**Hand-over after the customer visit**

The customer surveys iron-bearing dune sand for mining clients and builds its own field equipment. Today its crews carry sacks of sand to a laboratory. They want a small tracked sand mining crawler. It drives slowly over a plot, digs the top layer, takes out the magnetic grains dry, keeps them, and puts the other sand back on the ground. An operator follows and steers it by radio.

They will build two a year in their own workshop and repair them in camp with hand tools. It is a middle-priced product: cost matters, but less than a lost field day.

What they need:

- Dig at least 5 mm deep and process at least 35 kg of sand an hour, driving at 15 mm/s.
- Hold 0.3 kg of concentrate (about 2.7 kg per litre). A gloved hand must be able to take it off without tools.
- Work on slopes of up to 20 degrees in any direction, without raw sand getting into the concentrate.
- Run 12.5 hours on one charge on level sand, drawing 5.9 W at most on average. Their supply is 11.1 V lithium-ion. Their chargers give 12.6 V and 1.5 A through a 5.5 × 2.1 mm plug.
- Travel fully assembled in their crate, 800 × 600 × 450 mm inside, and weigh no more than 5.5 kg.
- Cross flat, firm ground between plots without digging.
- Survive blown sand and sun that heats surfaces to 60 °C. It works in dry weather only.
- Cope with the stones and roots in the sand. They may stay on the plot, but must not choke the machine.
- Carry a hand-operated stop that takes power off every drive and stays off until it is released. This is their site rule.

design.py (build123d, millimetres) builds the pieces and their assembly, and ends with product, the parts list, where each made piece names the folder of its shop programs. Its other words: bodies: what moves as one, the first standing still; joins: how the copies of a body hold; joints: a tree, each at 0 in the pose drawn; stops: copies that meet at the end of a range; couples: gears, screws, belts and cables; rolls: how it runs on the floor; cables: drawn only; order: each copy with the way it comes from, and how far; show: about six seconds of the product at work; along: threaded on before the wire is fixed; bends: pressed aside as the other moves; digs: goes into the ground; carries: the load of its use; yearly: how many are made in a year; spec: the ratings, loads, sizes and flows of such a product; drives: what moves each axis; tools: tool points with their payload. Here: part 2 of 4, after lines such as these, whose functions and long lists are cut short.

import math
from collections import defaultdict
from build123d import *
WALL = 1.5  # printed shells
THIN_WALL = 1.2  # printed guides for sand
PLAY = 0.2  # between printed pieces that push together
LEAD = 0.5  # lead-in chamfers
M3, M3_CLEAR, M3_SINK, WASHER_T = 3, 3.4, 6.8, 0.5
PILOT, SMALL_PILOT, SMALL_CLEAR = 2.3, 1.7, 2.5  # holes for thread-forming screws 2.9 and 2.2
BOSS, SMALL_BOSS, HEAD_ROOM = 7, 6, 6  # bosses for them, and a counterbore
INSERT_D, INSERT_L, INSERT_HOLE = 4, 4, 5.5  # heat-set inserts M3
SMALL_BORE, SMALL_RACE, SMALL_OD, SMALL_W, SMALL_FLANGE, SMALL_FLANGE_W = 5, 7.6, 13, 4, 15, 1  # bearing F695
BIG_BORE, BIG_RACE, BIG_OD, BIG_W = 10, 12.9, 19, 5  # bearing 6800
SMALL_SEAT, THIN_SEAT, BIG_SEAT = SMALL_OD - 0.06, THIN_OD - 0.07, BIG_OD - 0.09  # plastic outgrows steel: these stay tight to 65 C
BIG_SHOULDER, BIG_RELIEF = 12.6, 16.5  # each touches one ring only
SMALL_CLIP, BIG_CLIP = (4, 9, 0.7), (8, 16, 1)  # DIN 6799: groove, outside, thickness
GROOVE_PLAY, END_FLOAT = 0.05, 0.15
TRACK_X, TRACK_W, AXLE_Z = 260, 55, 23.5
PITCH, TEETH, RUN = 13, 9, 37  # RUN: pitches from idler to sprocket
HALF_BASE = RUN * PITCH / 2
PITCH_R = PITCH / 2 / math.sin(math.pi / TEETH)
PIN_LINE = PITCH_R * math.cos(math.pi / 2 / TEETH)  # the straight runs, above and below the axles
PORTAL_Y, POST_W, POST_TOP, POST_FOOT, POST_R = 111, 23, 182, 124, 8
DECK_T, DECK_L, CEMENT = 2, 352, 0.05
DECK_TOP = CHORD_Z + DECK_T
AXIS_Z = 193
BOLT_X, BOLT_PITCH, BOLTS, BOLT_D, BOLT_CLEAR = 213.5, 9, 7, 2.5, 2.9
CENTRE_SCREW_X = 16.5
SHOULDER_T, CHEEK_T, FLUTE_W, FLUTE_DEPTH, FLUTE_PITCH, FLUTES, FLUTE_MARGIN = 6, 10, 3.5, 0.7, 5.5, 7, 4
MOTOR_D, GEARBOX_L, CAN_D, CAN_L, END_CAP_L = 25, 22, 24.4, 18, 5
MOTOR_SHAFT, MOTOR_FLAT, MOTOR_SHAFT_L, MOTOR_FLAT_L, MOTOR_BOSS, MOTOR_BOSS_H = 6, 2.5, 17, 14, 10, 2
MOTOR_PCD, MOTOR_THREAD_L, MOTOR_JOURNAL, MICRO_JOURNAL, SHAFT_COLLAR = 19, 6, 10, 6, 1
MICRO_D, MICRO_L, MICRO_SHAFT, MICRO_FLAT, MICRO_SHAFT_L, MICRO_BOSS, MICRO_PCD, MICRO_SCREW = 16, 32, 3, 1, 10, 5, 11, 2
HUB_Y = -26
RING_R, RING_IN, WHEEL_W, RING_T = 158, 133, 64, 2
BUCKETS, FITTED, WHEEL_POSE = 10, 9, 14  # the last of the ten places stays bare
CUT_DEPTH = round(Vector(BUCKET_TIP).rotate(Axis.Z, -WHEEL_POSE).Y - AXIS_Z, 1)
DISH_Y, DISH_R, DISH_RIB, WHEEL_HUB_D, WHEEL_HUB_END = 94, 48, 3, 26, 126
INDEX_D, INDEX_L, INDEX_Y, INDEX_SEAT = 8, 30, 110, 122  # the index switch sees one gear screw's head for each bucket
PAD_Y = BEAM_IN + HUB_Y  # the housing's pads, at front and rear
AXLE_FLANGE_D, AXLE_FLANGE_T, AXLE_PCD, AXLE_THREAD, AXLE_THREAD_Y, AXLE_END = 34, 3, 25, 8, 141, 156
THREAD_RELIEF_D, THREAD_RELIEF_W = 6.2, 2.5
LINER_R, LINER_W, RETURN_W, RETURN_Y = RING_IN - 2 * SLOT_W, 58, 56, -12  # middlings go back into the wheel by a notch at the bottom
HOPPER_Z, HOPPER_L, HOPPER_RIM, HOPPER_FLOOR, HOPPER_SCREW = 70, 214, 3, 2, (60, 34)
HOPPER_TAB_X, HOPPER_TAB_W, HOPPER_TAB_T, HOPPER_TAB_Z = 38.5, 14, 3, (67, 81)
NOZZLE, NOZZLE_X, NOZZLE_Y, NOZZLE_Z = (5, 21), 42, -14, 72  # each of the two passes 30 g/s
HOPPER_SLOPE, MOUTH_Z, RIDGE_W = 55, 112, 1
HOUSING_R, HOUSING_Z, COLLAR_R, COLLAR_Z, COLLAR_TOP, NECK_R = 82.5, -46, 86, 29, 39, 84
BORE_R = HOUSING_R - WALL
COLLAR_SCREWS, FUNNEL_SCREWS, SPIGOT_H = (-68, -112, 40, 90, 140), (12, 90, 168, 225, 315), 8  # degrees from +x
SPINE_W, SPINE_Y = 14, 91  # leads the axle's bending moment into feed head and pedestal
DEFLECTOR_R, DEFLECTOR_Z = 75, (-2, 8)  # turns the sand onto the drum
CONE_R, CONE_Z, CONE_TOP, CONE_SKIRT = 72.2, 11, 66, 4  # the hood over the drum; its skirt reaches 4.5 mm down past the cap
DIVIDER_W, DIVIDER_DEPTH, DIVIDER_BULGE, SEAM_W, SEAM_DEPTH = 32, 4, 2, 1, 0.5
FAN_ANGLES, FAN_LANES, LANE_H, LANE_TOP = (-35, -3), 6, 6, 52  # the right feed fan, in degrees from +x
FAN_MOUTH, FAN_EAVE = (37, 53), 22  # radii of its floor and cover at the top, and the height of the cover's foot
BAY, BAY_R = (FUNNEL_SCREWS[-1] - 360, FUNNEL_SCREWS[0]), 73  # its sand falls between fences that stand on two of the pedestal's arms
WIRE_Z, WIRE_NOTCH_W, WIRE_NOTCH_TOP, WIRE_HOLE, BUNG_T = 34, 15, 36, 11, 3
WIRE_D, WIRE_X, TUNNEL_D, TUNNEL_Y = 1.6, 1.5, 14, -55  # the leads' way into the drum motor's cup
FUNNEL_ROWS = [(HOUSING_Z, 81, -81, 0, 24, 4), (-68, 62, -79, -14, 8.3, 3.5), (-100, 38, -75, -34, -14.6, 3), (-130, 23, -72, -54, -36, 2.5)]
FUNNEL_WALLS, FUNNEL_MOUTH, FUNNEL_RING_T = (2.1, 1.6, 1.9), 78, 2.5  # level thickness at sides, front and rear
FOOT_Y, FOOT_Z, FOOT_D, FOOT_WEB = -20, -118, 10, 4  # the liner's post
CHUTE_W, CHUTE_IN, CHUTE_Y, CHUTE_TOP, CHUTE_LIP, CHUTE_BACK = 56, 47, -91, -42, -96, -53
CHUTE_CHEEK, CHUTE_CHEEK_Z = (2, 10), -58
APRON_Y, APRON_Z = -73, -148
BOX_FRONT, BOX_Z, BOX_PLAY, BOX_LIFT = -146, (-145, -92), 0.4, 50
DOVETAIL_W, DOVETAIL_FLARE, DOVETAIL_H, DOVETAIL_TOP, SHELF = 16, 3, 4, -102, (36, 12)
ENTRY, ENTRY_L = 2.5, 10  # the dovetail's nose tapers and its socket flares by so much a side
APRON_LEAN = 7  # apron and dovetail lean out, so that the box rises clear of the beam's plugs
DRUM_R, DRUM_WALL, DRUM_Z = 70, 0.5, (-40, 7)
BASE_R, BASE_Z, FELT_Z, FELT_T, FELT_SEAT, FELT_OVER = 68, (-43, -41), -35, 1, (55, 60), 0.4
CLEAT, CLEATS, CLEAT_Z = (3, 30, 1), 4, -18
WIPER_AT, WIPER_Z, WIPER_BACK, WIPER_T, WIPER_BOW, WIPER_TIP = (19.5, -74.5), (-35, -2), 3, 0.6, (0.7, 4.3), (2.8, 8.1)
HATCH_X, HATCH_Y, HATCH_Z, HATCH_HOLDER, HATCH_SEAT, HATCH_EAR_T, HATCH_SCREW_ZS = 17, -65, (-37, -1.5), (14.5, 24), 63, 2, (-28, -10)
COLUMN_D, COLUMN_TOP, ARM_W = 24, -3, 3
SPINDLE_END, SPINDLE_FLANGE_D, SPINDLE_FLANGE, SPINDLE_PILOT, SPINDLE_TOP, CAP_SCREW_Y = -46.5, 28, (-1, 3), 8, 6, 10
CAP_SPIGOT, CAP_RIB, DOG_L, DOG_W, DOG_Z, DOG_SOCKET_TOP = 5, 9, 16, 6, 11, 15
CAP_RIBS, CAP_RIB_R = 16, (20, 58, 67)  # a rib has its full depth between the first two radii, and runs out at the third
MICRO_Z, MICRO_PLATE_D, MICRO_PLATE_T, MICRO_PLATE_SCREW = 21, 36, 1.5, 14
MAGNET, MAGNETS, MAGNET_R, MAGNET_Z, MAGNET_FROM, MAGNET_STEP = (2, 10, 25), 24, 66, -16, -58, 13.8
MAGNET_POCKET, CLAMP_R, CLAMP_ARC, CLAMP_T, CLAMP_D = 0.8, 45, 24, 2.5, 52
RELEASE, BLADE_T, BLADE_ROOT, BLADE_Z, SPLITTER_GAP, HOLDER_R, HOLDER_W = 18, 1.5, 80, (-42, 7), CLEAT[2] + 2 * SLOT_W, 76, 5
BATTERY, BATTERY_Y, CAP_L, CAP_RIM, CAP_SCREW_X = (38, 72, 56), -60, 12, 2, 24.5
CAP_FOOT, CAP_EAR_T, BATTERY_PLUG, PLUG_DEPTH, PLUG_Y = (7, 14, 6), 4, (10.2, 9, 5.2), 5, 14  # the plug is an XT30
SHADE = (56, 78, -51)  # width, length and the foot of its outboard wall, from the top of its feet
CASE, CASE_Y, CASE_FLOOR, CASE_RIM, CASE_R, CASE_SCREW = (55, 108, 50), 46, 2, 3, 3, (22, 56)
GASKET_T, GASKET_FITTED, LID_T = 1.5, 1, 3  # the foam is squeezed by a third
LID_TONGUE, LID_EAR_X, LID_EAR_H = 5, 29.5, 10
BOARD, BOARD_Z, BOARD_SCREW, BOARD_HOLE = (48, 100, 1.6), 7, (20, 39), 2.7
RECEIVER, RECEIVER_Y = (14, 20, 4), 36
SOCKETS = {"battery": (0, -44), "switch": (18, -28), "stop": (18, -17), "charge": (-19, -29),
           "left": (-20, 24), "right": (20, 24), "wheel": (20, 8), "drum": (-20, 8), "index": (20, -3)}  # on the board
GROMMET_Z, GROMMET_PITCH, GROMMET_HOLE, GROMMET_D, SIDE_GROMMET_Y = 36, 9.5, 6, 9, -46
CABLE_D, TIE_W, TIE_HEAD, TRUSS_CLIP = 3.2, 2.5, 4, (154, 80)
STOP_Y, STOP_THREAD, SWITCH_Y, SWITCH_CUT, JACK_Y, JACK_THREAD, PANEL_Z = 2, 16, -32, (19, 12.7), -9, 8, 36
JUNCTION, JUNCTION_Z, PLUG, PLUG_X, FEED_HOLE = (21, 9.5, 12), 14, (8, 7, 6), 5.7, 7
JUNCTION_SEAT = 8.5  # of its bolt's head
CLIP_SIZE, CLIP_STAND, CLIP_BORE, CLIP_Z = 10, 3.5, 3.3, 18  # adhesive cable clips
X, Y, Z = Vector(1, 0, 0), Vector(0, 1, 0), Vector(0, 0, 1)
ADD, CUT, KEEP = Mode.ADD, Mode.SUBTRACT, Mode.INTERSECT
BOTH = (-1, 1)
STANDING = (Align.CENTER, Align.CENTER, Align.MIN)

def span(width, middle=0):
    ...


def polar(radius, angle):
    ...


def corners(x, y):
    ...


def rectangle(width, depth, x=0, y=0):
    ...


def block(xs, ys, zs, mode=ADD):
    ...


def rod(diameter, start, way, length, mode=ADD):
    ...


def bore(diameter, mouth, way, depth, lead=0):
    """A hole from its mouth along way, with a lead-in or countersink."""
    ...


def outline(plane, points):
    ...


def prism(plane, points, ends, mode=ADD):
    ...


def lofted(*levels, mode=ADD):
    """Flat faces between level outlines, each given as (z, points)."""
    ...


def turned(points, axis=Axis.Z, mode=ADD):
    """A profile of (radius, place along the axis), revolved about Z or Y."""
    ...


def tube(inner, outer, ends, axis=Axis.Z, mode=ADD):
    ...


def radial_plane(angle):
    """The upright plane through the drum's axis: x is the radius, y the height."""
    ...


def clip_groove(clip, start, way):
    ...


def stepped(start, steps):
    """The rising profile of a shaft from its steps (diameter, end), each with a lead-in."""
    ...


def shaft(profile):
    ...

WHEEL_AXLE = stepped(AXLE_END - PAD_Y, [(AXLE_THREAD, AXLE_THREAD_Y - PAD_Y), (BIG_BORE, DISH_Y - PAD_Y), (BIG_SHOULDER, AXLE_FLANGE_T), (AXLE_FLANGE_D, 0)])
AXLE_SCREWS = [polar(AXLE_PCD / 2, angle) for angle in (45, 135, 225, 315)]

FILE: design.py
def make_wheel_axle():
    """Stands still between the housing (z = 0) and the rear beam."""
    with BuildPart() as axle:
        shaft(WHEEL_AXLE)
        tube(THREAD_RELIEF_D / 2, BIG_BORE, (AXLE_THREAD_Y - PAD_Y, AXLE_THREAD_Y - PAD_Y + THREAD_RELIEF_W), mode=CUT)
        for x, y in AXLE_SCREWS:
            bore(M3_CLEAR, (x, y, 0), Z, AXLE_FLANGE_T)
    return axle.part


SLEEVE_L = WHEEL_HUB_END - DISH_Y - 2 * BIG_W


def make_axle_sleeve():
    with BuildPart() as sleeve:
        tube((BIG_BORE + PLAY) / 2, BIG_SHOULDER / 2, (0, SLEEVE_L))
    return sleeve.part


# ---------------------------------------------------------------- separator

HOPPER_SCREWS = [(s * HOPPER_SCREW[0], HOPPER_SCREW[1]) for s in BOTH]


def hopper(skin=0):
    """Level outlines of the hopper's right half, from its nozzle up to the ridge that parts it from the left one."""
    rise = math.tan(math.radians(HOPPER_SLOPE))
    ridge = NOZZLE_Z + (NOZZLE_X - (NOZZLE[0] + RIDGE_W) / 2) * rise
    nozzle = rectangle(NOZZLE[0] + skin, NOZZLE[1] + skin, NOZZLE_X, NOZZLE_Y)
    mouth, top = (rectangle(NOZZLE[0] + 2 * (z - NOZZLE_Z) / rise + skin, LINER_W - 2 * WALL + skin, NOZZLE_X) for z in (MOUTH_Z, ridge))
    return (HOPPER_Z, nozzle), (NOZZLE_Z, nozzle), (MOUTH_Z, mouth), (ridge, top), (RING_IN, top)


def make_liner():
    """The fixed ring inside the wheel. The twin hopper in its top takes what the pockets tip out to a nozzle over each feed fan."""
    inside, skin = LINER_W - 2 * WALL, 2 * WALL / math.sin(math.radians(HOPPER_SLOPE))
    with BuildPart() as room:
        lofted(*hopper())
        mirror(about=Plane.YZ)
    with BuildPart() as liner:
        lofted(*hopper(skin))
        mirror(about=Plane.YZ)
        with BuildSketch(Plane.XY.offset(HOPPER_Z)):  # the sole that lies on the feed head
            Rectangle(2 * LINER_R, LINER_W)
            Rectangle(HOPPER_L - 2 * HOPPER_RIM, LINER_W - 2 * HOPPER_RIM, mode=CUT)
        extrude(amount=HOPPER_FLOOR)
        for s in BOTH:
            block(span(2 * LINER_R), (s * inside / 2, s * LINER_W / 2), (HOPPER_Z, RING_IN))
            block((s * (FAN_MOUTH[0] - BOSS), s * FAN_MOUTH[1]), (-inside / 2, 0), (HOPPER_Z, NOZZLE_Z))  # roofs the fan's mouth
        rod(2 * LINER_R - WALL, (0, -LINER_W / 2, 0), Y, LINER_W, KEEP)
        tube(LINER_R - WALL, LINER_R, span(LINER_W), Axis.Y)
        add(room.part, mode=CUT)
        for x, y in HOPPER_SCREWS:
            block(span(2 * BOSS, x), (LINER_W / 2, y + BOSS / 2 + WALL), (HOPPER_Z, HOPPER_Z + HOPPER_FLOOR))
            bore(M3_CLEAR, (x, y, HOPPER_Z), Z, HOPPER_FLOOR)
        block(span(RETURN_W), (RETURN_Y, LINER_W), (-RING_IN, FOOT_Z), CUT)
        rod(FOOT_D, (0, FOOT_Y, FOOT_Z), -Z, LINER_R - WALL / 2 + FOOT_Z)
        bore(M3_CLEAR, (0, FOOT_Y, FOOT_Z), -Z, FOOT_WEB)
        bore(HEAD_ROOM + LEAD, (0, FOOT_Y, FOOT_Z - FOOT_WEB), -Z, LINER_R + FOOT_Z)
    return liner.part


def throat(inset):
    """From the round neck up to the hopper's oblong mouth."""
    radius, corner = NECK_R - inset, 20
    x, y = HOPPER_L / 2 - inset, LINER_W / 2 - inset
    turns = (-corner, corner, 180 - corner, 180 + corner, 360 - corner)
    neck = Wire([Edge.make_three_point_arc(*((*polar(radius, t), COLLAR_TOP) for t in (a, (a + b) / 2, b))) for a, b in zip(turns, turns[1:])])
    mouth = Wire.make_polygon([(x, -y, HOPPER_Z), (x, y, HOPPER_Z), (-x, y, HOPPER_Z), (-x, -y, HOPPER_Z)])
    return Solid.make_loft([neck, mouth], ruled=True)


def pointed_arch(plane, base, tip, ends):
    """The divider's outline, from its half widths at both ends."""
    with BuildSketch(plane) as sketch:
        with BuildLine():
            for s in BOTH:
                ThreePointArc((s * base, ends[0]), (s * ((base + tip) / 2 + DIVIDER_BULGE), sum(ends) / 2), (s * tip, ends[1]))
            for half, y in zip((base, tip), ends):
                Line((-half, y), (half, y))
        make_face()
    return sketch.sketch


def feed_fan():
    """A covered chute at 59 degrees from a nozzle to the drum's flank; its lanes keep the sand spread when the robot leans."""
    first, last = FAN_ANGLES
    top, wall, level = HOPPER_Z - PLAY, BORE_R - 3 * PLAY, Vector(WALL, 0)
    head, foot, eave = Vector(FAN_MOUTH[0], top), Vector(CONE_R + PLAY, CONE_Z), Vector(wall, FAN_EAVE)
    lane, cover = head + (foot - head) * (top - LANE_TOP) / (top - CONE_Z), Vector(FAN_MOUTH[1], top)
    fence = [head - level, foot - level, (wall, CONE_Z), eave, cover + level]
    rib = [head - level / 2, foot - level / 2, foot + X * LANE_H, lane + X * LANE_H]
    with BuildPart() as fan:
        for section in ([head - level, foot - level, foot, head], [cover, eave - level, eave, cover + level]):
            revolve(outline(radial_plane(first), section), Axis.Z, last - first)
        for k in range(FAN_LANES + 1):
            prism(radial_plane(first + k * (last - first) / FAN_LANES), rib if 0 < k < FAN_LANES else fence, span(RIDGE_W))
    return fan.part


def make_feed_head():
    """The throat under the hopper. Two fans pour a curtain 40 mm wide down each flank of the drum, far from the release zone.

    A conical hood covers the drum's top. Under it the motor stands in a cup, which its plate and a grommet shut.
    """
    screw_z, inner, cup = (COLLAR_Z + COLLAR_TOP) / 2, NECK_R - HOPPER_RIM, MICRO_PLATE_D / 2

    def in_hood(radius):
        return CONE_TOP - 1 - radius * (CONE_TOP - CONE_Z) / CONE_R

    fan = feed_fan()
    with BuildPart() as room:
        add(throat(HOPPER_RIM / 2))
        turned([(0, 0), (BORE_R - 2 * PLAY, 0), (BORE_R - 2 * PLAY, COLLAR_Z + 1), (inner + 1, COLLAR_Z + 1), (inner + 1, COLLAR_TOP), (0, COLLAR_TOP)])
    with BuildPart() as inside:
        add(fan)
        mirror(about=Plane.YZ)
        for angle in COLLAR_SCREWS:
            rod(SMALL_BOSS, (*polar(DEFLECTOR_R - 1, angle), screw_z), Vector(polar(1, angle)), NECK_R - DEFLECTOR_R)
        for angle in COLLAR_SCREWS[2:]:  # three ribs and the fans carry the hood
            prism(radial_plane(angle), [(CONE_R - 2, CONE_Z), (NECK_R, COLLAR_Z), (NECK_R, screw_z), (CONE_R * 0.7, COLLAR_Z - 4)], span(WALL))
        add(room.part, mode=KEEP)
        turned([(0, CONE_SKIRT), (CONE_R, CONE_SKIRT), (CONE_R, CONE_Z), (0, CONE_TOP)])
        turned([(0, CONE_SKIRT), (CONE_R - THIN_WALL, CONE_SKIRT), (CONE_R - THIN_WALL, CONE_Z - 1), (0, CONE_TOP - 1.8)], mode=CUT)
        turned([(cup - WALL, MICRO_Z), (cup, MICRO_Z), (cup, in_hood(cup)), (cup - WALL, in_hood(cup - WALL))])
        rod(TUNNEL_D + 2 * WALL, (0, TUNNEL_Y, WIRE_Z), Y, -TUNNEL_Y - MICRO_PLATE_SCREW)
        bore(TUNNEL_D, (0, TUNNEL_Y + WALL, WIRE_Z), Y, -TUNNEL_Y)
        bore(WIRE_HOLE, (0, TUNNEL_Y, WIRE_Z), Y, WALL, 0.3)  # the leads' plugs pass before the slit grommet goes in
        for x in span(2 * MICRO_PLATE_SCREW):  # posts for the motor plate
            near, far = (abs(x) - SMALL_BOSS / 2, abs(x) + SMALL_BOSS / 2)
            under = [(math.copysign(r, x), in_hood(r)) for r in (near, far)]
            prism(Plane.XZ, [*under, (under[1][0], MICRO_Z), (under[0][0], MICRO_Z)], span(SMALL_BOSS))
            bore(SMALL_PILOT, (x, 0, MICRO_Z), Z, 9)
    slope = Vector(0, NECK_R - LINER_W / 2, HOPPER_Z - COLLAR_TOP)
    roof = Plane((0, -NECK_R, COLLAR_TOP), X, X.cross(slope))
    with BuildPart() as head:
        for s in BOTH:  # a bead runs down from each tab
            block(span(SEAM_W, s * HOPPER_TAB_X), (-COLLAR_R, 0), (COLLAR_TOP, HOPPER_Z - 1))
        add(throat(-SEAM_W), mode=KEEP)
        add(throat(0))
        add(throat(HOPPER_RIM), mode=CUT)
        turned([(inner, COLLAR_Z), (NECK_R - LEAD, COLLAR_Z), (NECK_R, COLLAR_Z + LEAD), (NECK_R, COLLAR_TOP), (inner, COLLAR_TOP)])
        add(inside.part)
        extrude(pointed_arch(roof.offset(-DIVIDER_DEPTH - WALL), DIVIDER_W / 2 + WALL, 1 + WALL, (1, slope.length)), amount=DIVIDER_DEPTH + 0.3, dir=roof.z_dir)
        extrude(pointed_arch(roof.offset(-DIVIDER_DEPTH), DIVIDER_W / 2, 1, (2.5, slope.length - WALL)), amount=2 * DIVIDER_DEPTH, dir=roof.z_dir, mode=CUT)
        for s in BOTH:
            block(span(HOPPER_TAB_W, s * HOPPER_TAB_X), (-LINER_W / 2 - HOPPER_TAB_T, -(LINER_W + PLAY) / 2), HOPPER_TAB_Z)
        block(span(WIRE_NOTCH_W), (-COLLAR_R, WALL - inner), (COLLAR_Z, WIRE_NOTCH_TOP), CUT)  # the drum's leads are laid in from below
        for x, y in HOPPER_SCREWS:
            rod(BOSS, (x, y, HOPPER_Z), -Z, 11)
            bore(PILOT, (x, y, HOPPER_Z), -Z, 9, LEAD)
        for angle in COLLAR_SCREWS:
            bore(SMALL_PILOT, (*polar(COLLAR_R, angle), screw_z), Vector(polar(-1, angle)), 10.5)
    return head.part


HATCH_SCREWS = [(HATCH_SEAT, HATCH_Y + SMALL_BOSS / 2, z) for z in HATCH_SCREW_ZS]
HATCH_JAMB = -math.sqrt(BORE_R ** 2 - HATCH_X ** 2)


def make_housing():
    sill = HOUSING_Z + SPIGOT_H + PLAY
    eave = [(BORE_R, sill), (BORE_R - WALL, sill), (BORE_R - WALL, HATCH_Z[0]), (BORE_R, HATCH_Z[0] + 2 * WALL)]  # sheds sand past the funnel's spigot
    with BuildPart() as housing:
        turned([(0, HOUSING_Z), (HOUSING_R, HOUSING_Z), (HOUSING_R, COLLAR_Z - 3), (COLLAR_R, COLLAR_Z - WALL), (COLLAR_R, COLLAR_TOP), (0, COLLAR_TOP)])
        with BuildSketch(Plane.XZ):  # pad for the front beam
            SlotCenterToCenter(2 * CENTRE_SCREW_X, 4 * INSERT_D)
        extrude(amount=PAD_Y)
        rod(AXLE_FLANGE_D + 10, (0, 0, 0), Y, SPINE_Y)  # pad for the wheel axle
        block(span(SPINE_W), (0, SPINE_Y), (HOUSING_Z, COLLAR_TOP))
        for x, y, z in HATCH_SCREWS:
            block((0, x), span(SMALL_BOSS, y), span(SMALL_BOSS, z))
            bore(SMALL_PILOT, (x, y, z), -X, 8.2, 0.3)
        bore(AXLE_FLANGE_D + PLAY, (0, SPINE_Y, 0), -Y, SPINE_Y - PAD_Y, LEAD)
        for radius, z in ((COLLAR_R, (COLLAR_Z + COLLAR_TOP) / 2), (HOUSING_R, HOUSING_Z + SPIGOT_H / 2)):
            bore(HEAD_ROOM, (0, SPINE_Y, z), -Y, SPINE_Y - radius)
        turned([(0, HOUSING_Z), (BORE_R + LEAD, HOUSING_Z), (BORE_R, HOUSING_Z + LEAD), *eave, (BORE_R, DEFLECTOR_Z[1] - 3), (DEFLECTOR_R + 1, DEFLECTOR_Z[0] - 1),
                (DEFLECTOR_R, DEFLECTOR_Z[0]), (BORE_R, DEFLECTOR_Z[1]), (BORE_R, COLLAR_Z), (NECK_R + PLAY, COLLAR_Z), (NECK_R + PLAY, COLLAR_TOP), (0, COLLAR_TOP)], mode=CUT)
        for angle, side in zip(BAY, (1, -1)):  # fences keep raw sand from the release zone and from the funnel's open rear
            for s in BOTH:
                with Locations(Rot(0, 0, 90 + s * (angle - 90))):
                    block((BAY_R, BORE_R + WALL / 2), span(WALL, s * side * SMALL_BOSS / 2), (sill, CONE_Z - LEAD))
        with Locations(*[Rot(0, 0, s * RELEASE - 90) for s in BOTH]):  # holders for splitter and wiper
            block((HOLDER_R, BORE_R + WALL / 2), span(HOLDER_W), (HOUSING_Z + PLAY, DEFLECTOR_Z[1] + 2))
        with Locations(Rot(0, 0, -RELEASE - 90)):
            block((DRUM_R, BLADE_ROOT), span(BLADE_T + 2 * CEMENT), (BLADE_Z[0], COLLAR_Z), CUT)
        for s in BOTH:
            bore(INSERT_D, (s * CENTRE_SCREW_X, -PAD_Y, 0), Y, INSERT_HOLE)
        block(span(WIRE_NOTCH_W), (-COLLAR_R - 1, 0), (COLLAR_Z, COLLAR_TOP), CUT)  # open at the top: the feed head goes in with its leads
        for s in BOTH:  # the divider's seams run on down the collar
            with Locations(Rot(0, 0, s * math.degrees(math.asin((DIVIDER_W / 2 + SEAM_W) / COLLAR_R)))):
                block(span(SEAM_W), (-COLLAR_R - 1, SEAM_DEPTH - COLLAR_R), (COLLAR_Z - 3, COLLAR_TOP), CUT)
        block(HATCH_HOLDER, (WALL - BLADE_ROOT, WIPER_AT[1] - 1), (HATCH_Z[1], DEFLECTOR_Z[0] + 2))  # shuts the wiper in
        block((HATCH_X, HOUSING_R), (-HOUSING_R, HATCH_Y), HATCH_Z, CUT)
        block((HATCH_HOLDER[0] - PLAY, HATCH_X), (HATCH_JAMB, HATCH_Y), HATCH_Z, CUT)  # for the nose of the wiper's holder
        for x, z in AXLE_SCREWS:
            bore(INSERT_D, (x, PAD_Y, z), -Y, INSERT_HOLE)
        for angles, z in ((COLLAR_SCREWS, (COLLAR_Z + COLLAR_TOP) / 2), (FUNNEL_SCREWS, HOUSING_Z + SPIGOT_H / 2)):
            for angle in angles:
                bore(SMALL_CLEAR, (*polar(BLADE_ROOT, angle), z), Vector(polar(1, angle)), COLLAR_R + 1 - BLADE_ROOT)
    return housing.part


def make_wiper_hatch():
    """A door in the housing behind the front beam. It draws out to the right with the wiper, and lays the drum open for brushing."""
    heights, edge, (x, y) = (HATCH_Z[0] + PLAY, HATCH_Z[1] - PLAY), HATCH_Y - PLAY, WIPER_AT
    with BuildPart() as hatch:
        tube(BORE_R, COLLAR_R, heights)
        block((HATCH_X + PLAY, HOUSING_R), (-COLLAR_R, edge), heights, KEEP)
        block((HATCH_X + PLAY, HATCH_HOLDER[1]), (-BORE_R, y), heights)
        block(HATCH_HOLDER, (HATCH_JAMB + PLAY, y + WALL), heights)  # the holder's nose slides behind the housing's wall
        rod(2 * HOUSING_R, (0, 0, HOUSING_Z), Z, -HOUSING_Z, KEEP)
        block((math.sqrt(BORE_R ** 2 - edge ** 2), HATCH_SEAT), (edge - HATCH_EAR_T, edge), heights)
        block((HATCH_SEAT, HATCH_SEAT + HATCH_EAR_T), (edge - HATCH_EAR_T, HATCH_Y + BOSS), heights)
        for mouth in HATCH_SCREWS:
            bore(SMALL_CLEAR, mouth, X, HATCH_EAR_T)
        block(span(WIPER_BACK + PLAY, x), span(WIPER_BACK + PLAY, y - WIPER_BACK / 2), (WIPER_Z[0], HATCH_Z[1]), CUT)  # slot for a strip brush with a 3 mm back
        block(span(WIPER_T + 2 * PLAY, x), (y, HATCH_Y), (WIPER_Z[0], HATCH_Z[1]), CUT)
    return hatch.part


def funnel_body(rows):
    sections = []
    for z, half, front, widest, rear, square in rows:
        points = []
        for c, s in (polar(1, 90 + 15 * k) for k in range(24)):
            full, depth = ((abs(c) ** square + s ** square) ** (-1 / square), rear - widest) if s > 0 else (1, widest - front)
            points.append((half * full * c, widest + depth * full * s, z))
        sections.append(Face(Wire(Edge.make_spline(points, periodic=True, parameters=list(range(25))))))
    return sections


BOX_WAY = Z.rotate(Axis.X, APRON_LEAN)


def apron(z):
    """The y of the apron's face, against which the box is started."""
    return CHUTE_Y + (CHUTE_LIP - z) * math.tan(math.radians(APRON_LEAN))


def dovetail(z, wider=0, deeper=0):
    """A level section of the guide on the apron."""
    half, depth, y = DOVETAIL_W / 2 + wider, DOVETAIL_H + deeper, apron(z)
    flank = [(half, y + 1), (half, y), (half + DOVETAIL_FLARE * depth / DOVETAIL_H, y - depth)]
    return z, flank + [(-u, v) for u, v in flank[::-1]]


def make_funnel():
    """Waste sand slides to a spout ahead of the ring, on a 20 degree slope too; the concentrate leaves by the square chute.

    Under the drum's unfed rear half it is open: middlings drop on the dish, and the wheel lifts them again.
    """
    side, front, rear = FUNNEL_WALLS
    spigot = BORE_R - PLAY
    room = [(z, min(half - side, FUNNEL_MOUTH), max(y0 + front, -FUNNEL_MOUTH), widest, y1 - rear, n) for z, half, y0, widest, y1, n in FUNNEL_ROWS]
    with BuildPart() as funnel:
        loft(funnel_body(FUNNEL_ROWS))
        tube(FUNNEL_MOUTH - LEAD, HOUSING_R, (HOUSING_Z - FUNNEL_RING_T, HOUSING_Z))
        (z0, *_, y0, _), (z1, *_, y1, _) = FUNNEL_ROWS[0], FUNNEL_ROWS[-1]
        post = [(y, z1 + (y + rear / 2 - y1) * (z0 - z1) / (y0 - y1)) for y in span(FOOT_D, FOOT_Y)]
        prism(Plane.YZ, post + [(y, FOOT_Z) for y, _ in post[::-1]], span(BOSS))  # for the liner's foot
        loft(funnel_body(room), mode=CUT)
        bore(PILOT, (0, FOOT_Y, FOOT_Z), Z, 7, LEAD)
        with BuildSketch(Plane.XY.offset(HOUSING_Z)):  # the spigot is open at the release zone, which clocks the housing
            Circle(spigot)
            Circle(spigot - WALL, mode=CUT)
            Polygon((0, 0), polar(2 * spigot, -92.2 - RELEASE), polar(2 * spigot, RELEASE - 87.8), align=None, mode=CUT)
        extrude(amount=SPIGOT_H)
        bevel = [(FUNNEL_MOUTH - LEAD, HOUSING_Z), (spigot - LEAD, HOUSING_Z + SPIGOT_H)]
        for start in (BAY[0] + ARM_W, 180 - BAY[1] + ARM_W):  # no ledge lies under the falling sand
            revolve(outline(radial_plane(start), [*bevel, (spigot - LEAD, HOUSING_Z)]), Axis.Z, BAY[1] - BAY[0] - 2 * ARM_W)
            revolve(outline(radial_plane(start), [*bevel, (FUNNEL_MOUTH - LEAD, HOUSING_Z + SPIGOT_H)]), Axis.Z, BAY[1] - BAY[0] - 2 * ARM_W, mode=CUT)
        for angle in FUNNEL_SCREWS:
            bore(SMALL_CLEAR, (*polar(FUNNEL_MOUTH, angle), HOUSING_Z + SPIGOT_H / 2), Vector(polar(1, angle)), HOUSING_R - FUNNEL_MOUTH)
        rise = (HOUSING_Z - CHUTE_LIP) / (CHUTE_BACK - CHUTE_Y)
        under = CHUTE_LIP - 3 + rise * (APRON_Y - CHUTE_Y)
        prism(Plane.YZ, [(CHUTE_Y, HOUSING_Z), (CHUTE_Y, CHUTE_LIP), (apron(APRON_Z), APRON_Z), (APRON_Y, APRON_Z), (APRON_Y, under),
                         (CHUTE_BACK + 2, HOUSING_Z)], span(CHUTE_W))
        prism(Plane.YZ, [(CHUTE_Y, HOUSING_Z), (CHUTE_Y, CHUTE_LIP), (CHUTE_BACK, HOUSING_Z)], span(CHUTE_IN), CUT)
        for s in BOTH:  # the chute's walls step out to a cheek beside its mouth
            near, far = s * CHUTE_W / 2, s * (CHUTE_W / 2 + CHUTE_CHEEK[0])
            prism(Plane.XZ, [(near, CHUTE_LIP), (far, CHUTE_LIP), (far, CHUTE_CHEEK_Z - CHUTE_CHEEK[0]), (near, CHUTE_CHEEK_Z)], (-CHUTE_Y, -CHUTE_Y - CHUTE_CHEEK[1]))
        lofted(dovetail(BOX_Z[0]), dovetail(DOVETAIL_TOP - ENTRY_L), dovetail(DOVETAIL_TOP, -ENTRY, -ENTRY))
        block(span(SHELF[0]), (apron(APRON_Z) - SHELF[1], apron(APRON_Z)), (APRON_Z, BOX_Z[0]))  # the box stands on this
        hollow = (APRON_Z, CHUTE_LIP - 2)
        prism(Plane.YZ, [(apron(z) + 2, z) for z in hollow] + [(APRON_Y - 3, z) for z in hollow[::-1]], span(CHUTE_W - 2 * WALL), CUT)
        with BuildSketch(Plane.XY.offset(HOUSING_Z)):  # the chute's roof
            with Locations((0, CHUTE_Y / 2)):
                Rectangle(CHUTE_W, -CHUTE_Y)
            Circle(HOUSING_R + PLAY, mode=CUT)
        extrude(amount=CHUTE_TOP - HOUSING_Z)
    return funnel.part

def make_collection_box():
    (floor, top), roof, notch = BOX_Z, DOVETAIL_TOP + 1, CHUTE_LIP - 2
    socket = DOVETAIL_H + BOX_PLAY + WALL
    with BuildPart() as box:
        prism(Plane.YZ, [(BOX_FRONT, top), (BOX_FRONT, floor), *[(apron(z) - PLAY, z) for z in BOX_Z]], span(CHUTE_W))
        fillet(box.edges().filter_by(Axis.Z), 1)
        inside = (floor + WALL, top)
        prism(Plane.YZ, [(BOX_FRONT + WALL, z) for z in inside[::-1]] + [(apron(z) - PLAY - WALL, z) for z in inside], span(CHUTE_W - 2 * WALL), CUT)
        block(span(CHUTE_IN + 1), span(2 * socket, CHUTE_Y), (notch, top), CUT)
        prism(Plane.YZ, [(apron(z) - out, z) for out, z in ((PLAY, floor), (PLAY, notch), (socket, roof + WALL), (socket, floor))],
              span(DOVETAIL_W + 2 * (DOVETAIL_FLARE + ENTRY + BOX_PLAY + WALL)))
        lofted(dovetail(floor, BOX_PLAY + ENTRY, BOX_PLAY), *[dovetail(z, BOX_PLAY, BOX_PLAY) for z in (floor + ENTRY_L, roof)], mode=CUT)
    return box.part


def make_pedestal():
    """Stands in the funnel's mouth on five arms; its column carries the drum's bearings."""
    arm_end = BORE_R - WALL - 2 * PLAY
    with BuildPart() as pedestal:
        turned([(0, BASE_Z[0]), (BASE_R, BASE_Z[0]), (BASE_R, BASE_Z[1]), (COLUMN_D / 2, BASE_Z[1]),
                (COLUMN_D / 2, COLUMN_TOP - LEAD), (COLUMN_D / 2 - LEAD, COLUMN_TOP), (0, COLUMN_TOP)])
        with Locations(*[Rot(0, 0, angle) for angle in FUNNEL_SCREWS]):
            block((COLUMN_D / 2, arm_end), span(ARM_W), (HOUSING_Z, BASE_Z[0] + 1))
            block((BAY_R, arm_end), span(SMALL_BOSS), (HOUSING_Z, HOUSING_Z + SPIGOT_H))
            bore(SMALL_PILOT, (arm_end, 0, HOUSING_Z + SPIGOT_H / 2), -X, arm_end - DRUM_R - 2)
        tube(FELT_SEAT[1] - WALL, FELT_SEAT[1], (BASE_Z[1], FELT_Z))
        tube(*FELT_SEAT, (FELT_Z - WALL, FELT_Z))
        with BuildSketch(Plane.XY.offset(BASE_Z[0])):  # for the magnet carrier's clamp screw, straight above the waste spout
            SlotArc(Edge.make_circle(CLAMP_R, Plane.XY, *span(CLAMP_ARC, 270)), M3_CLEAR)
        extrude(amount=BASE_Z[1] - BASE_Z[0], dir=Z, mode=CUT)
        bore(BIG_RELIEF, (0, 0, BASE_Z[0]), Z, COLUMN_TOP - BASE_Z[0])
        bore(BIG_SEAT, (0, 0, BASE_Z[0]), Z, BIG_W, LEAD)  # seats for 6800
        bore(BIG_SEAT, (0, 0, COLUMN_TOP), -Z, BIG_W, LEAD)
    return pedestal.part


MAGNET_TURNS = [Rot(0, 0, MAGNET_FROM + k * MAGNET_STEP) for k in range(MAGNETS)]  # poles alternate; the gap is the field-free zone


def make_magnet_carrier():
    """Turns on the column to shift the field-free zone; a screw from below, reached through the waste spout, moves and clamps it."""
    low, high = span(MAGNET[2] + 2 * WALL, MAGNET_Z)
    with BuildPart() as carrier:
        tube((COLUMN_D + PLAY) / 2, CLAMP_D / 2, (BASE_Z[1], BASE_Z[1] + CLAMP_T))
        tube(MAGNET_R - 1.2, MAGNET_R + MAGNET_POCKET, (low, high))
        for angle in range(30, 360, 60):
            prism(radial_plane(angle), [(COLUMN_D / 2 + 1, BASE_Z[1] + 1), (CLAMP_D / 2, BASE_Z[1] + 1), (MAGNET_R - LEAD, low), (MAGNET_R - LEAD, MAGNET_Z),
                                        (COLUMN_D / 2 + 1, BASE_Z[1] + 2 * CLAMP_T)], span(WALL))
        with Locations(*MAGNET_TURNS):
            block((MAGNET_R, DRUM_R), span(MAGNET[1] + PLAY), span(MAGNET[2] + PLAY, MAGNET_Z), CUT)
        with BuildSketch(Plane.XY.offset(BASE_Z[1])):
            Circle(CLAMP_R + BOSS)  # a sector that covers the pedestal's slot
            Circle(CLAMP_D / 2 - 1, mode=CUT)
            Polygon((0, 0), *(polar(2 * CLAMP_R, angle) for angle in span(2 * CLAMP_ARC + 8, 270)), align=None, mode=KEEP)
        extrude(amount=CLAMP_T, dir=Z)
        rod(2 * INSERT_D, (0, -CLAMP_R, BASE_Z[1]), Z, 9)
        bore(INSERT_D, (0, -CLAMP_R, BASE_Z[1]), Z, INSERT_HOLE + 1)
    return carrier.part


def make_cleat():
    """Bonded along the drum, it pushes the grains past the last magnet, where they would otherwise stay."""
    with BuildPart() as cleat:
        Box(*CLEAT, align=STANDING)
    return cleat.part


def make_drum_shell():
    """Thin non-magnetic stainless sheet: its eddy currents drag with under 0.002 N m at 30 rpm."""
    with BuildPart() as shell:
        tube(DRUM_R - DRUM_WALL, DRUM_R, DRUM_Z)
    return shell.part


CAP_TOP = DRUM_Z[1] + WALL


def make_drum_cap():
    """In desert heat the nylon outgrows the steel shell. Deep ribs keep it from doming; they stop short of the spigot, which tilts with the shell's edge."""
    spigot, under = DRUM_R - DRUM_WALL - PLAY / 2, DRUM_Z[1]
    with BuildPart() as cap:
        turned([(0, SPINDLE_FLANGE[1]), (SPINDLE_FLANGE_D / 2, SPINDLE_FLANGE[1]), (SPINDLE_FLANGE_D / 2, under), (spigot - WALL, under),
                (spigot - WALL, under - CAP_SPIGOT), (spigot - LEAD, under - CAP_SPIGOT), (spigot, under - CAP_SPIGOT + LEAD), (spigot, under),
                (DRUM_R, under), (DRUM_R, CAP_TOP), (0, CAP_TOP)])
        root = SPINDLE_FLANGE_D / 2 - LEAD
        rib = [(root, under), (root, SPINDLE_FLANGE[1]), (root + WALL, SPINDLE_FLANGE[1]), *[(r, under - CAP_RIB) for r in CAP_RIB_R[:2]], (CAP_RIB_R[2], under)]
        for k in range(CAP_RIBS):
            prism(radial_plane(360 * k / CAP_RIBS), rib, span(WALL))
        block(span(DOG_L + 5), span(DOG_W + 5), (CAP_TOP, DOG_SOCKET_TOP))
        block(span(DOG_L + 1), span(DOG_W + 1), (CAP_TOP, DOG_SOCKET_TOP), CUT)  # socket for the dog
        bore(SPINDLE_PILOT + PLAY, (0, 0, SPINDLE_FLANGE[1]), Z, SPINDLE_TOP + LEAD - SPINDLE_FLANGE[1], LEAD)
        for y in span(2 * CAP_SCREW_Y):
            bore(M3_CLEAR, (0, y, CAP_TOP), -Z, CAP_TOP)
    return cap.part


SPINDLE_LOWER = stepped(SPINDLE_END, [(BIG_BORE, COLUMN_TOP), (BIG_SHOULDER, SPINDLE_FLANGE[0]), (SPINDLE_FLANGE_D, SPINDLE_FLANGE[1])])
SPINDLE_UPPER = stepped(SPINDLE_TOP, [(SPINDLE_PILOT, SPINDLE_FLANGE[1])])
SPINDLE_GROOVE = BASE_Z[0] - END_FLOAT


def make_drum_spindle():
    with BuildPart() as spindle:
        shaft(SPINDLE_LOWER + SPINDLE_UPPER[::-1])
        clip_groove(BIG_CLIP, SPINDLE_GROOVE, -1)
        for y in span(2 * CAP_SCREW_Y):
            bore(M3, (0, y, SPINDLE_FLANGE[1]), -Z, SPINDLE_FLANGE[1] - SPINDLE_FLANGE[0])
    return spindle.part


def make_drive_dog():
    with BuildPart() as dog:
        Box(DOG_L, DOG_W, DOG_W)
        bore(MICRO_SHAFT, (0, 0, DOG_W / 2), -Z, DOG_W, 0.3)  # for the motor's 3 mm flatted shaft
        bore(M3, (DOG_L / 2, 0, 0), -X, DOG_L)
    return dog.part


def make_motor_plate():
    with BuildPart() as plate:
        with BuildSketch():
            Circle(MICRO_PLATE_D / 2)
            Circle((MICRO_BOSS + PLAY) / 2, mode=CUT)
            with Locations(*[(x, 0) for x in span(MICRO_PCD) + span(2 * MICRO_PLATE_SCREW)]):
                Circle(SMALL_CLEAR / 2, mode=CUT)
        extrude(amount=MICRO_PLATE_T)
    return plate.part


def make_felt_ring():
    """A free lip 5 mm up inside the shell, out of the falling sand. It is cut oversize by twice the shell's run-out, and drags with 0.05 N m."""
    with BuildPart() as felt:
        tube(FELT_SEAT[0], DRUM_R - DRUM_WALL + FELT_OVER, (0, FELT_T))
    return felt.part


def make_lead_bung():
    """Foam that shuts the collar's notch round the drum's leads. Lies flat: y up from the notch's floor."""
    with BuildPart() as bung:
        with BuildSketch():
            Rectangle(WIRE_NOTCH_W, WIRE_NOTCH_TOP - COLLAR_Z, align=(Align.CENTER, Align.MIN))
            with Locations((0, WIRE_Z - WIRE_D / 2 - COLLAR_Z)):
                RectangleRounded(2 * WIRE_X + WIRE_D, WIRE_HOLE, WIRE_D / 2, align=(Align.CENTER, Align.MIN), mode=CUT)
        extrude(amount=BUNG_T)
    return bung.part


def make_splitter():
    """Lies flat: -x from its root toward the drum, y along the drum."""
    with BuildPart() as splitter:
        block((DRUM_R + SPLITTER_GAP - BLADE_ROOT, 0), (0, BLADE_Z[1] - BLADE_Z[0]), span(BLADE_T))
    return splitter.part


# ---------------------------------------------------------------- electrics

def make_battery_cap():
    """A frame over one end of the battery, which lies at y > 0."""
    width, _, height = BATTERY
    with BuildPart() as cap:
        with BuildSketch(Plane.XZ.offset(-CAP_L)):
            with Locations((0, height / 2 + WALL)):
                RectangleRounded(width + PLAY + 2 * WALL, height + 2 * WALL, 4)
        extrude(amount=CAP_L + WALL)
        with BuildSketch(Plane.XY.offset(CAP_FOOT[2])):  # ears, screwed from above
            with Locations((0, CAP_L / 2)):
                RectangleRounded(2 * CAP_SCREW_X + CAP_FOOT[0], CAP_L, 2)
        extrude(amount=CAP_EAR_T)
        with BuildSketch(Plane.XZ.offset(-CAP_L)):
            with Locations((0, (height + PLAY) / 2 + WALL)):
                RectangleRounded(width + PLAY, height + PLAY, 2.5)
        extrude(amount=CAP_L, mode=CUT)
        block(span(width - 2 * CAP_RIM), (-WALL, 0), span(height - 2 * CAP_RIM, height / 2 + WALL), CUT)
        for x in span(2 * CAP_SCREW_X):
            bore(SMALL_CLEAR, (x, CAP_L / 2, CAP_FOOT[2]), Z, CAP_EAR_T)
    return cap.part


def make_cap_foot():
    with BuildPart() as foot:
        Box(*CAP_FOOT, align=STANDING)
        bore(SMALL_PILOT, (0, 0, 0), Z, CAP_FOOT[2])
    return foot.part


def make_sunshade():
    """A roof over the battery with air beneath, and a wall on the outboard side; the inboard side is open for the plug."""
    width, length, low = SHADE
    with BuildPart() as shade:
        block(span(width), span(length), (CAP_EAR_T - WALL, CAP_EAR_T))
        block((width / 2 - WALL, width / 2), span(length), (low, CAP_EAR_T))
        for y in span(BATTERY[1] - CAP_L):
            rod(BOSS, (0, y, 0), Z, CAP_EAR_T)
            bore(SMALL_CLEAR, (0, y, 0), Z, CAP_EAR_T)
    return shade.part


def case_outline(z):
    with BuildSketch(Plane.XY.offset(z)) as sketch:
        RectangleRounded(*CASE[:2], CASE_R)
        with Locations(*[(x, 0) for x in span(2 * CASE_SCREW[0])]):
            SlotCenterToCenter(2 * CASE_SCREW[1], SMALL_BOSS, rotation=90)
    return sketch.sketch


def lid_ears(z):
    with BuildSketch(Plane.XY.offset(z)) as sketch:
        SlotCenterToCenter(2 * LID_EAR_X, SMALL_BOSS)
    return sketch.sketch


LID_SCREWS = corners(*CASE_SCREW) + [(s * LID_EAR_X, 0) for s in BOTH]
GROMMETS = {"battery": ((-CASE[0] / 2, SOCKETS["battery"][1]), -X), "drum": ((CASE[0] / 2, SIDE_GROMMET_Y), X),
            **{name: (((k - 1.5) * GROMMET_PITCH, CASE[1] / 2), Y) for k, name in enumerate(("left", "index", "wheel", "right"))}}


def make_control_box():
    """The charging socket and the drum's cable are in the outboard wall, away from the wheel. With the lid off, every plug and screw lies open."""
    width, length, height = CASE
    with BuildPart() as box:
        extrude(case_outline(0), amount=height)
        extrude(lid_ears(height), amount=-LID_EAR_H)
        with BuildSketch(Plane.XY.offset(CASE_FLOOR)):
            RectangleRounded(width - 2 * WALL, length - 2 * WALL, CASE_R - WALL)
        extrude(amount=height - 2 * CASE_FLOOR, mode=CUT)
        block(span(width - 2 * CASE_RIM), span(length - 2 * CASE_RIM), (CASE_FLOOR, height), CUT)
        for x, y in corners(*BOARD_SCREW):
            rod(SMALL_BOSS, (x, y, 0), Z, BOARD_Z)
            bore(SMALL_PILOT, (x, y, BOARD_Z), -Z, BOARD_Z - WALL)
        for x, y in corners(*CASE_SCREW):
            bore(SMALL_PILOT, (x, y, 0), Z, 9)
        for x, y in LID_SCREWS:
            rod(2 * (CASE_SCREW[1] - length / 2), (x, y, height), Z, GASKET_FITTED)  # the lid is drawn down onto these
            bore(SMALL_PILOT, (x, y, height + GASKET_FITTED), -Z, 9)
        for at, way in GROMMETS.values():
            bore(GROMMET_HOLE, (*at, GROMMET_Z), -way, WALL)
        bore(JACK_THREAD + PLAY, (width / 2, JACK_Y, PANEL_Z), -X, WALL)  # 5.5 x 2.1 charging socket
    return box.part


def make_lid():
    """Six screws and a tongue inside the gasket keep it flat within 0.1 mm."""
    with BuildPart() as lid:
        extrude(case_outline(0), amount=LID_T)
        extrude(lid_ears(0), amount=LID_T)
        with BuildSketch():
            Rectangle(*(size - 2 * (CASE_RIM + 2 * PLAY) for size in CASE[:2]))
            offset(amount=-WALL, mode=CUT)
        extrude(amount=-LID_TONGUE)
        chamfer(lid.faces().sort_by(Axis.Z)[0].outer_wire().edges(), LEAD)
        for x, y in LID_SCREWS:
            bore(SMALL_CLEAR, (x, y, 0), Z, LID_T)
        bore(STOP_THREAD + PLAY, (0, STOP_Y, 0), Z, LID_T)  # 16 mm stop button
        block(span(SWITCH_CUT[1] + PLAY), span(SWITCH_CUT[0] + PLAY, SWITCH_Y), (0, LID_T), CUT)  # rocker switch 19 x 13
        block(span(SWITCH_CUT[1] + PLAY), span(SWITCH_CUT[0] + 4, SWITCH_Y), (0, LID_T - WALL), CUT)  # its wings snap behind 1.5 mm
    return lid.part


def make_lid_gasket():
    with BuildPart() as gasket:
        with BuildSketch():
            RectangleRounded(*CASE[:2], CASE_R)
            Rectangle(CASE[0] - 2 * CASE_RIM, CASE[1] - 2 * CASE_RIM, mode=CUT)
        extrude(amount=GASKET_T)
    return gasket.part


def make_control_board():
    with BuildPart() as board:
        Box(*BOARD, align=STANDING)
        for x, y in corners(*BOARD_SCREW):
            bore(BOARD_HOLE, (x, y, 0), Z, BOARD[2])
    return board.part


# ---------------------------------------------------------------- bought parts

def journal(diameter, boss, depth):
    """The room for a gear motor's output shaft and its collar."""
    bore(diameter + 0.06, (0, 0, boss), -Z, boss + depth)
    bore(diameter + 2 * SHAFT_COLLAR + PLAY, (0, 0, -depth - PLAY / 2), Z, SHAFT_COLLAR + PLAY)


def make_gear_motor():
    """25 mm planetary gear motor: its face lies on z = 0 and the shaft points up."""
    back = -GEARBOX_L - CAN_L
    with BuildPart() as motor:
        rod(MOTOR_D, (0, 0, 0), -Z, GEARBOX_L)
        chamfer(motor.edges().filter_by(GeomType.CIRCLE), 0.4)
        rod(CAN_D, (0, 0, back), Z, CAN_L)
        rod(MOTOR_BOSS, (0, 0, 0), Z, MOTOR_BOSS_H)
        rod(MOTOR_D, (0, 0, back + END_CAP_L), -Z, 2 * END_CAP_L)  # a cap shuts brushes, terminals and encoder in
        fillet(motor.edges().group_by(Axis.Z)[0], 1)
        block((-MOTOR_D / 2 - 1, 0), span(14), span(END_CAP_L, back))  # sealed socket
        journal(MOTOR_SHAFT, MOTOR_BOSS_H, MOTOR_JOURNAL)
        for x in span(MOTOR_PCD):
            bore(M3, (x, 0, 0), -Z, MOTOR_THREAD_L)
    return motor.part


def make_flatted_shaft(diameter, flat, length, flat_length, inside):
    with BuildPart() as output:
        rod(diameter - 0.02, (0, 0, -inside), Z, inside + length)
        chamfer(output.edges().group_by(Axis.Z)[-1], 0.3)
        rod(diameter + 2 * SHAFT_COLLAR, (0, 0, -inside), Z, SHAFT_COLLAR)
        block((flat, diameter), span(diameter), (length - flat_length, length), CUT)
    return output.part


def make_drum_motor():
    with BuildPart() as motor:
        rod(MICRO_D, (0, 0, 0), -Z, MICRO_L)
        fillet(motor.edges().group_by(Axis.Z)[0], 1)
        rod(MICRO_BOSS, (0, 0, 0), Z, 1)
        journal(MICRO_SHAFT, 1, MICRO_JOURNAL)
        for x in span(MICRO_PCD):
            bore(MICRO_SCREW, (x, 0, 0), -Z, 3.5)
            block(span(0.5, x * 0.8), span(2), (-MICRO_L - 3, -MICRO_L))  # terminals
    return motor.part


def make_ring(inside, outside, width):
    with BuildPart() as ring:
        tube(inside / 2, outside / 2, (0, width))
    return ring.part


def make_insert():
    with BuildPart() as insert:
        tube(M3 / 2, INSERT_D / 2, (-INSERT_L, 0))
    return insert.part


def make_flanged_ring():
    with BuildPart() as ring:
        tube(SMALL_RACE / 2 + 0.05, SMALL_OD / 2, (0, SMALL_W))
        tube(SMALL_RACE / 2 + 0.05, SMALL_FLANGE / 2, (SMALL_W - SMALL_FLANGE_W, SMALL_W))
    return ring.part


def make_e_clip(groove, outside, thickness):
    with BuildPart() as clip:
        tube(groove / 2, outside / 2, (0, thickness))
        block((0, outside), span(0.8 * groove), (0, thickness), CUT)
    return clip.part


def make_tapping_screw(diameter, length):
    head_r, head_h = 0.95 * diameter, 0.83 * diameter
    with BuildPart() as screw:
        turned([(0, -length), (0.1 * diameter, -length), (diameter / 2, 0.8 * diameter - length), (diameter / 2, 0), (head_r, 0), (head_r, head_h), (0, head_h)])
        fillet(screw.edges().group_by(Axis.Z)[-1], 0.45 * head_h)
        with Locations(Pos(0, 0, head_h), Pos(0, 0, head_h) * Rot(0, 0, 90)):
            Box(diameter, 0.22 * diameter, head_h, mode=CUT)
    return screw.part


def make_socket_screw(kind, diameter, length):
    r = diameter / 2
    head = {"cap": [(r, 0), (0.92 * diameter, 0), (0.92 * diameter, diameter)],
            "button": [(r, 0), (0.95 * diameter, 0), (0.95 * diameter, 0.55 * diameter)],
            "countersunk": [(r, -0.62 * diameter), (1.12 * diameter, 0)], "set": [(r, 0)]}[kind]
    with BuildPart() as screw:
        shaft([(0.77 * r, -length), (r, 0.12 * diameter - length), *head])
        if kind == "button":
            fillet(screw.edges().group_by(Axis.Z)[-1], 0.48 * diameter)
        with BuildSketch(Plane.XY.offset(head[-1][1])):
            RegularPolygon({"cap": 0.8, "set": 0.5}.get(kind, 0.67) * r, 6, major_radius=False)
        extrude(amount=-0.4 * diameter, mode=CUT)
    return screw.part


def make_nut(thread, flats, height, collar=0):
    with BuildPart() as nut:
        with BuildSketch():
            RegularPolygon(flats / 2, 6, major_radius=False)
        extrude(amount=height)
        if collar:
            rod(0.9 * flats, (0, 0, height), Z, collar)
        bore(thread, (0, 0, 0), Z, height + collar)
    return nut.part


def make_wiper():
    """A strip brush as it sits: its bristles are 1.5 mm longer than the gap, trail on the drum with 0.03 N m and ride over the cleats."""
    with BuildPart() as wiper:
        with BuildSketch():
            with BuildLine():
                for shift in span(WIPER_T):
                    ThreePointArc(*((x + shift, y) for x, y in ((0, 0), WIPER_BOW, WIPER_TIP)))
                for x, y in ((0, 0), WIPER_TIP):
                    Line(*((u, y) for u in span(WIPER_T, x)))
            make_face()
            with Locations((0, -WIPER_BACK / 2)):
                Rectangle(WIPER_BACK, WIPER_BACK)
        extrude(amount=WIPER_Z[1] - WIPER_Z[0], dir=Z)
    return wiper.part


def make_index_switch():
    with BuildPart() as switch:
        rod(INDEX_D, (0, 0, 0), Z, INDEX_L)
        chamfer(switch.edges().filter_by(GeomType.CIRCLE), LEAD)
    return switch.part


def make_magnet():
    with BuildPart() as magnet:
        Box(*MAGNET)
    return magnet.part


def make_battery():
    with BuildPart() as battery:
        Box(*BATTERY, align=STANDING)
        fillet(battery.edges().filter_by(Axis.Y), 3)
        block((-BATTERY[0], PLUG_DEPTH - BATTERY[0] / 2), span(BATTERY_PLUG[0] - 1, PLUG_Y), span(BATTERY_PLUG[2] - 1, GROMMET_Z - WALL), CUT)  # socket
    return battery.part


def make_battery_plug():
    width, length, height = BATTERY_PLUG
    with BuildPart() as plug:
        Box(width, height, length, align=STANDING)
        block(span(width - 0.96), span(height - 0.96), (-PLUG_DEPTH, 0))
    return plug.part


def make_receiver():
    """Taped to the control board and soldered to it."""
    with BuildPart() as receiver:
        Box(*RECEIVER, align=STANDING)
    return receiver.part


def make_junction():
    """Two-way socket: its back lies on y = 0, the plugs come from above."""
    with BuildPart() as junction:
        block(span(JUNCTION[0]), (-JUNCTION[1], 0), span(JUNCTION[2]))
        block(span(2 * PLUG_X - PLUG[0] - 1), (-JUNCTION[1], -2), (2.5, JUNCTION[2]), CUT)
        block(span(2 * PLUG_X - PLUG[0] - 1), (-JUNCTION[1], -2), (-JUNCTION[2], -2.5), CUT)
        bore(BOLT_CLEAR, (0, 0, 0), -Y, JUNCTION[1])
        bore(2 * BOLT_D, (0, -JUNCTION_SEAT, 0), -Y, JUNCTION[1])
        for x in span(2 * PLUG_X):
            block(span(PLUG[0] - 2, x), span(PLUG[1] - 2, -JUNCTION[1] / 2), (0, JUNCTION[2]), CUT)
    return junction.part


def make_plug():
    with BuildPart() as plug:
        Box(*PLUG, align=STANDING)
        chamfer(plug.edges().group_by(Axis.Z)[-1], 1)
        block(span(PLUG[0] - 1.96), span(PLUG[1] - 1.96), (-5, 0))
    return plug.part


def make_cable_clip():
    with BuildPart() as clip:
        Box(CLIP_SIZE, CLIP_SIZE, 1, align=STANDING)
        rod(CLIP_BORE + 2.4, (-CLIP_SIZE / 4, 0, CLIP_STAND), X, CLIP_SIZE / 2)
        bore(CLIP_BORE, (-CLIP_SIZE / 2, 0, CLIP_STAND), X, CLIP_SIZE)
        block(span(CLIP_SIZE), span(1.6), (CLIP_STAND, CLIP_SIZE), CUT)
    return clip.part


def make_cable_tie():
    with BuildPart() as tie:
        block((0, CABLE_D / 2 + TIE_HEAD), span(TIE_HEAD), (0, TIE_W))
        rod(CABLE_D + 2, (0, 0, 0), Z, TIE_W)
        bore(CABLE_D, (0, 0, 0), Z, TIE_W)
    return tie.part


def make_grommet():
    """As it sits, stretched over its cable."""
    with BuildPart() as grommet:
        tube(CABLE_D / 2, GROMMET_D / 2, (-2 * WALL, WALL))
        fillet(grommet.edges().filter_by(GeomType.CIRCLE), LEAD)
        tube(GROMMET_HOLE / 2, GROMMET_D, (-WALL, 0), mode=CUT)
    return grommet.part


def make_lead_grommet():
    with BuildPart() as grommet:
        rod(WIRE_HOLE + 2, (0, 0, -2 * WALL), Z, 3 * WALL)
        fillet(grommet.edges().filter_by(GeomType.CIRCLE), LEAD)
        tube(WIRE_HOLE / 2, WIRE_HOLE, (-WALL, 0), mode=CUT)
        for x in span(2 * WIRE_X):
            bore(WIRE_D, (x, 0, WALL), -Z, 3 * WALL)
    return grommet.part


def make_main_switch():
    with BuildPart() as switch:
        block(span(21), span(15), (0, 2))
        block(span(SWITCH_CUT[0]), span(SWITCH_CUT[1]), (-11, 0))
        prism(Plane.XZ, [(-8, 2), (8, 2), (8, 5), (-8, 2.5)], span(10))
        for s in BOTH:
            block(span(0.8, 3.5 * s), span(4.8), (-17, -11))
            prism(Plane.XZ, [(s * 9, -WALL), (s * 10.1, -WALL), (s * 9, -9)], span(4))  # snap wings
    return switch.part


def make_charging_socket():
    with BuildPart() as socket:
        shaft([(3.25, -13), (3.25, -8), (JACK_THREAD / 2, -8), (JACK_THREAD / 2, 0), (5, 0), (5, 2)])
        tube(1, 2.8, (-7, 2), mode=CUT)
    return socket.part


def make_socket_cap():
    with BuildPart() as cap:
        with BuildSketch():
            Circle(5.5)
            SlotCenterPoint((3, 0), (6, 0), 5)  # pull tab
        extrude(amount=WALL)
        tube(1.3, 2.85, (-4, 0))
    return cap.part


def make_stop_body():
    with BuildPart() as body:
        shaft([(STOP_THREAD / 2, -9.5), (STOP_THREAD / 2, 0), (10, 0), (10, 5)])
        bore(13.4, (0, 0, 5), -Z, 9)
        block(span(8.5), span(13), (-22, -9.5))  # contact block
        for y in span(10):
            block(span(2.8), span(0.5, y), (-28, -22))
    return body.part


def make_stop_head():
    with BuildPart() as head:
        shaft([(6.6, 0), (6.6, 12), (15, 12), (15, 23)])
        fillet(head.edges().group_by(Axis.Z)[-1], 6)
    return head.part


# ---------------------------------------------------------------- where the copies go, and in which order

PLACES = defaultdict(list)
BODIES = defaultdict(list, frame=[])
JOINS, JOINTS, DRIVES, WHEELS = [], [], [], []
SAND = Pos(0, 0, CUT_DEPTH)  # places count from the sand's surface, on which the tracks stand; the floor is the bottom of the cut
HUB = Pos(0, HUB_Y, AXIS_Z)
WHEEL = HUB * Rot(0, WHEEL_POSE, 0)
CONTROLLER = Pos(TRACK_X, CASE_Y, DECK_TOP)
DOWN_THE_LEG, UP_THE_BRACE = Y.rotate(Axis.X, -35), Z.rotate(Axis.X, 35)
SHOULDER_BACK = SHOULDER_T / 2 - PORTAL_Y
LID_TOP = CASE[2] + GASKET_FITTED + LID_T


def fit(piece, *places, body=None):
    """Adds copies of a piece and gives their names."""
    names = [f"{piece}-{len(PLACES[piece]) + k + 1}" for k in range(len(places))]
    PLACES[piece] += [SAND * place for place in places]
    if body:
        BODIES[body] += names
    return names


def on_sand(point):
    return [round(v, 3) for v in SAND.position + Vector(point)]


def put(copies, way=None, travel=30):
    return {"put": copies, "from": [round(v, 5) for v in way], "travel": travel} if way else {"put": copies}


def drive_in(piece, *places, body=None, into=None, join="press", travel=25):
    """A step for each direction in which screws, nuts, inserts and the like go in along their own axes."""
    ways = defaultdict(list)
    for name, place in zip(fit(piece, *places, body=body), places):
        ways[tuple(round(v, 5) + 0 for v in place.z_axis.direction)].append(name)
        if into:
            JOINS.append([name, into[0], join])
    return [put(names, way, travel) for way, names in ways.items()]


def group(name, steps, way=None, travel=30):
    return [{"group": name, "steps": steps}, put(["@" + name], way, travel)]


def hinge(name, at, axis):
    JOINTS.append({"name": name, "type": "hinge", "on": "frame", "moves": name, "at": on_sand(at), "axis": list(axis)})


def bearing(size, place, seat, outer=None, inner=None):
    rings = fit(f"{size} outer ring", place, body=outer) + fit(f"{size} inner ring", place, body=inner)
    JOINS.append([rings[0], seat[0], "press"])  # the inner ring is a push fit between shoulders and clips
    return put(rings, place.z_axis.direction, 10)


def clip_on(piece, place, axle, body):
    clip = fit(piece, place, body=body)
    JOINS.append([clip[0], axle[0], "snap"])
    return put(clip, -place.x_axis.direction, 10)


def track_pins():
    """(y, z) of the hinge pins, once round the belt: lower run, sprocket, upper run, idler."""
    step, sag = 360 / TEETH, 90 / TEETH
    wrap = [(HALF_BASE + y, z) for y, z in (polar(PITCH_R, step * k - 90 - sag) for k in range(TEETH // 2 + 2))]
    nose = [(y - HALF_BASE, z) for y, z in (polar(PITCH_R, step * k + 90 + sag) for k in range(TEETH // 2 + 1))]
    lower = [(nose[-1][0] + PITCH * k, -PIN_LINE) for k in range(1, RUN)]
    upper = [(wrap[-1][0] - PITCH * k, PIN_LINE) for k in range(1, RUN)]
    return [(y, AXLE_Z + z) for y, z in lower + wrap + upper + nose]


def belt(name, side, sprocket):
    """Pinned on the bench in four lengths, the first round the sprocket. Four pins close it on the frame; any one opens it."""
    pins = track_pins()
    places = [side * Pos(0, *a) * Rot(math.degrees(math.atan2(b[1] - a[1], b[0] - a[0])), 0, 0) for a, b in zip(pins, pins[1:] + pins[:1])]
    links, pins = fit("Track link", *places), fit("Track pin", *places)
    JOINS.extend([pin, link, "press"] for pin, link in zip(pins, links))
    tail, upper, nose, steps = RUN - 1, RUN + TEETH // 2 + 1, 2 * RUN + TEETH // 2, []
    for length, first, end, way in (("tail", tail, upper, Y), ("lower run", 0, tail, -Z), ("upper run", upper, nose, Z), ("nose", nose, len(links), -Y)):
        strip = [put(sprocket)] if first == tail else []
        for k in range(first, end):
            strip += [put([links[k]], -places[k].z_axis.direction, 12)] + ([put([pins[k]], X, 65)] if k > first else [])
        steps += group(f"{name} {length}", strip, way, 50)
    return steps + [put([pins[k] for k in (0, tail, upper, nose)], X, 65)]
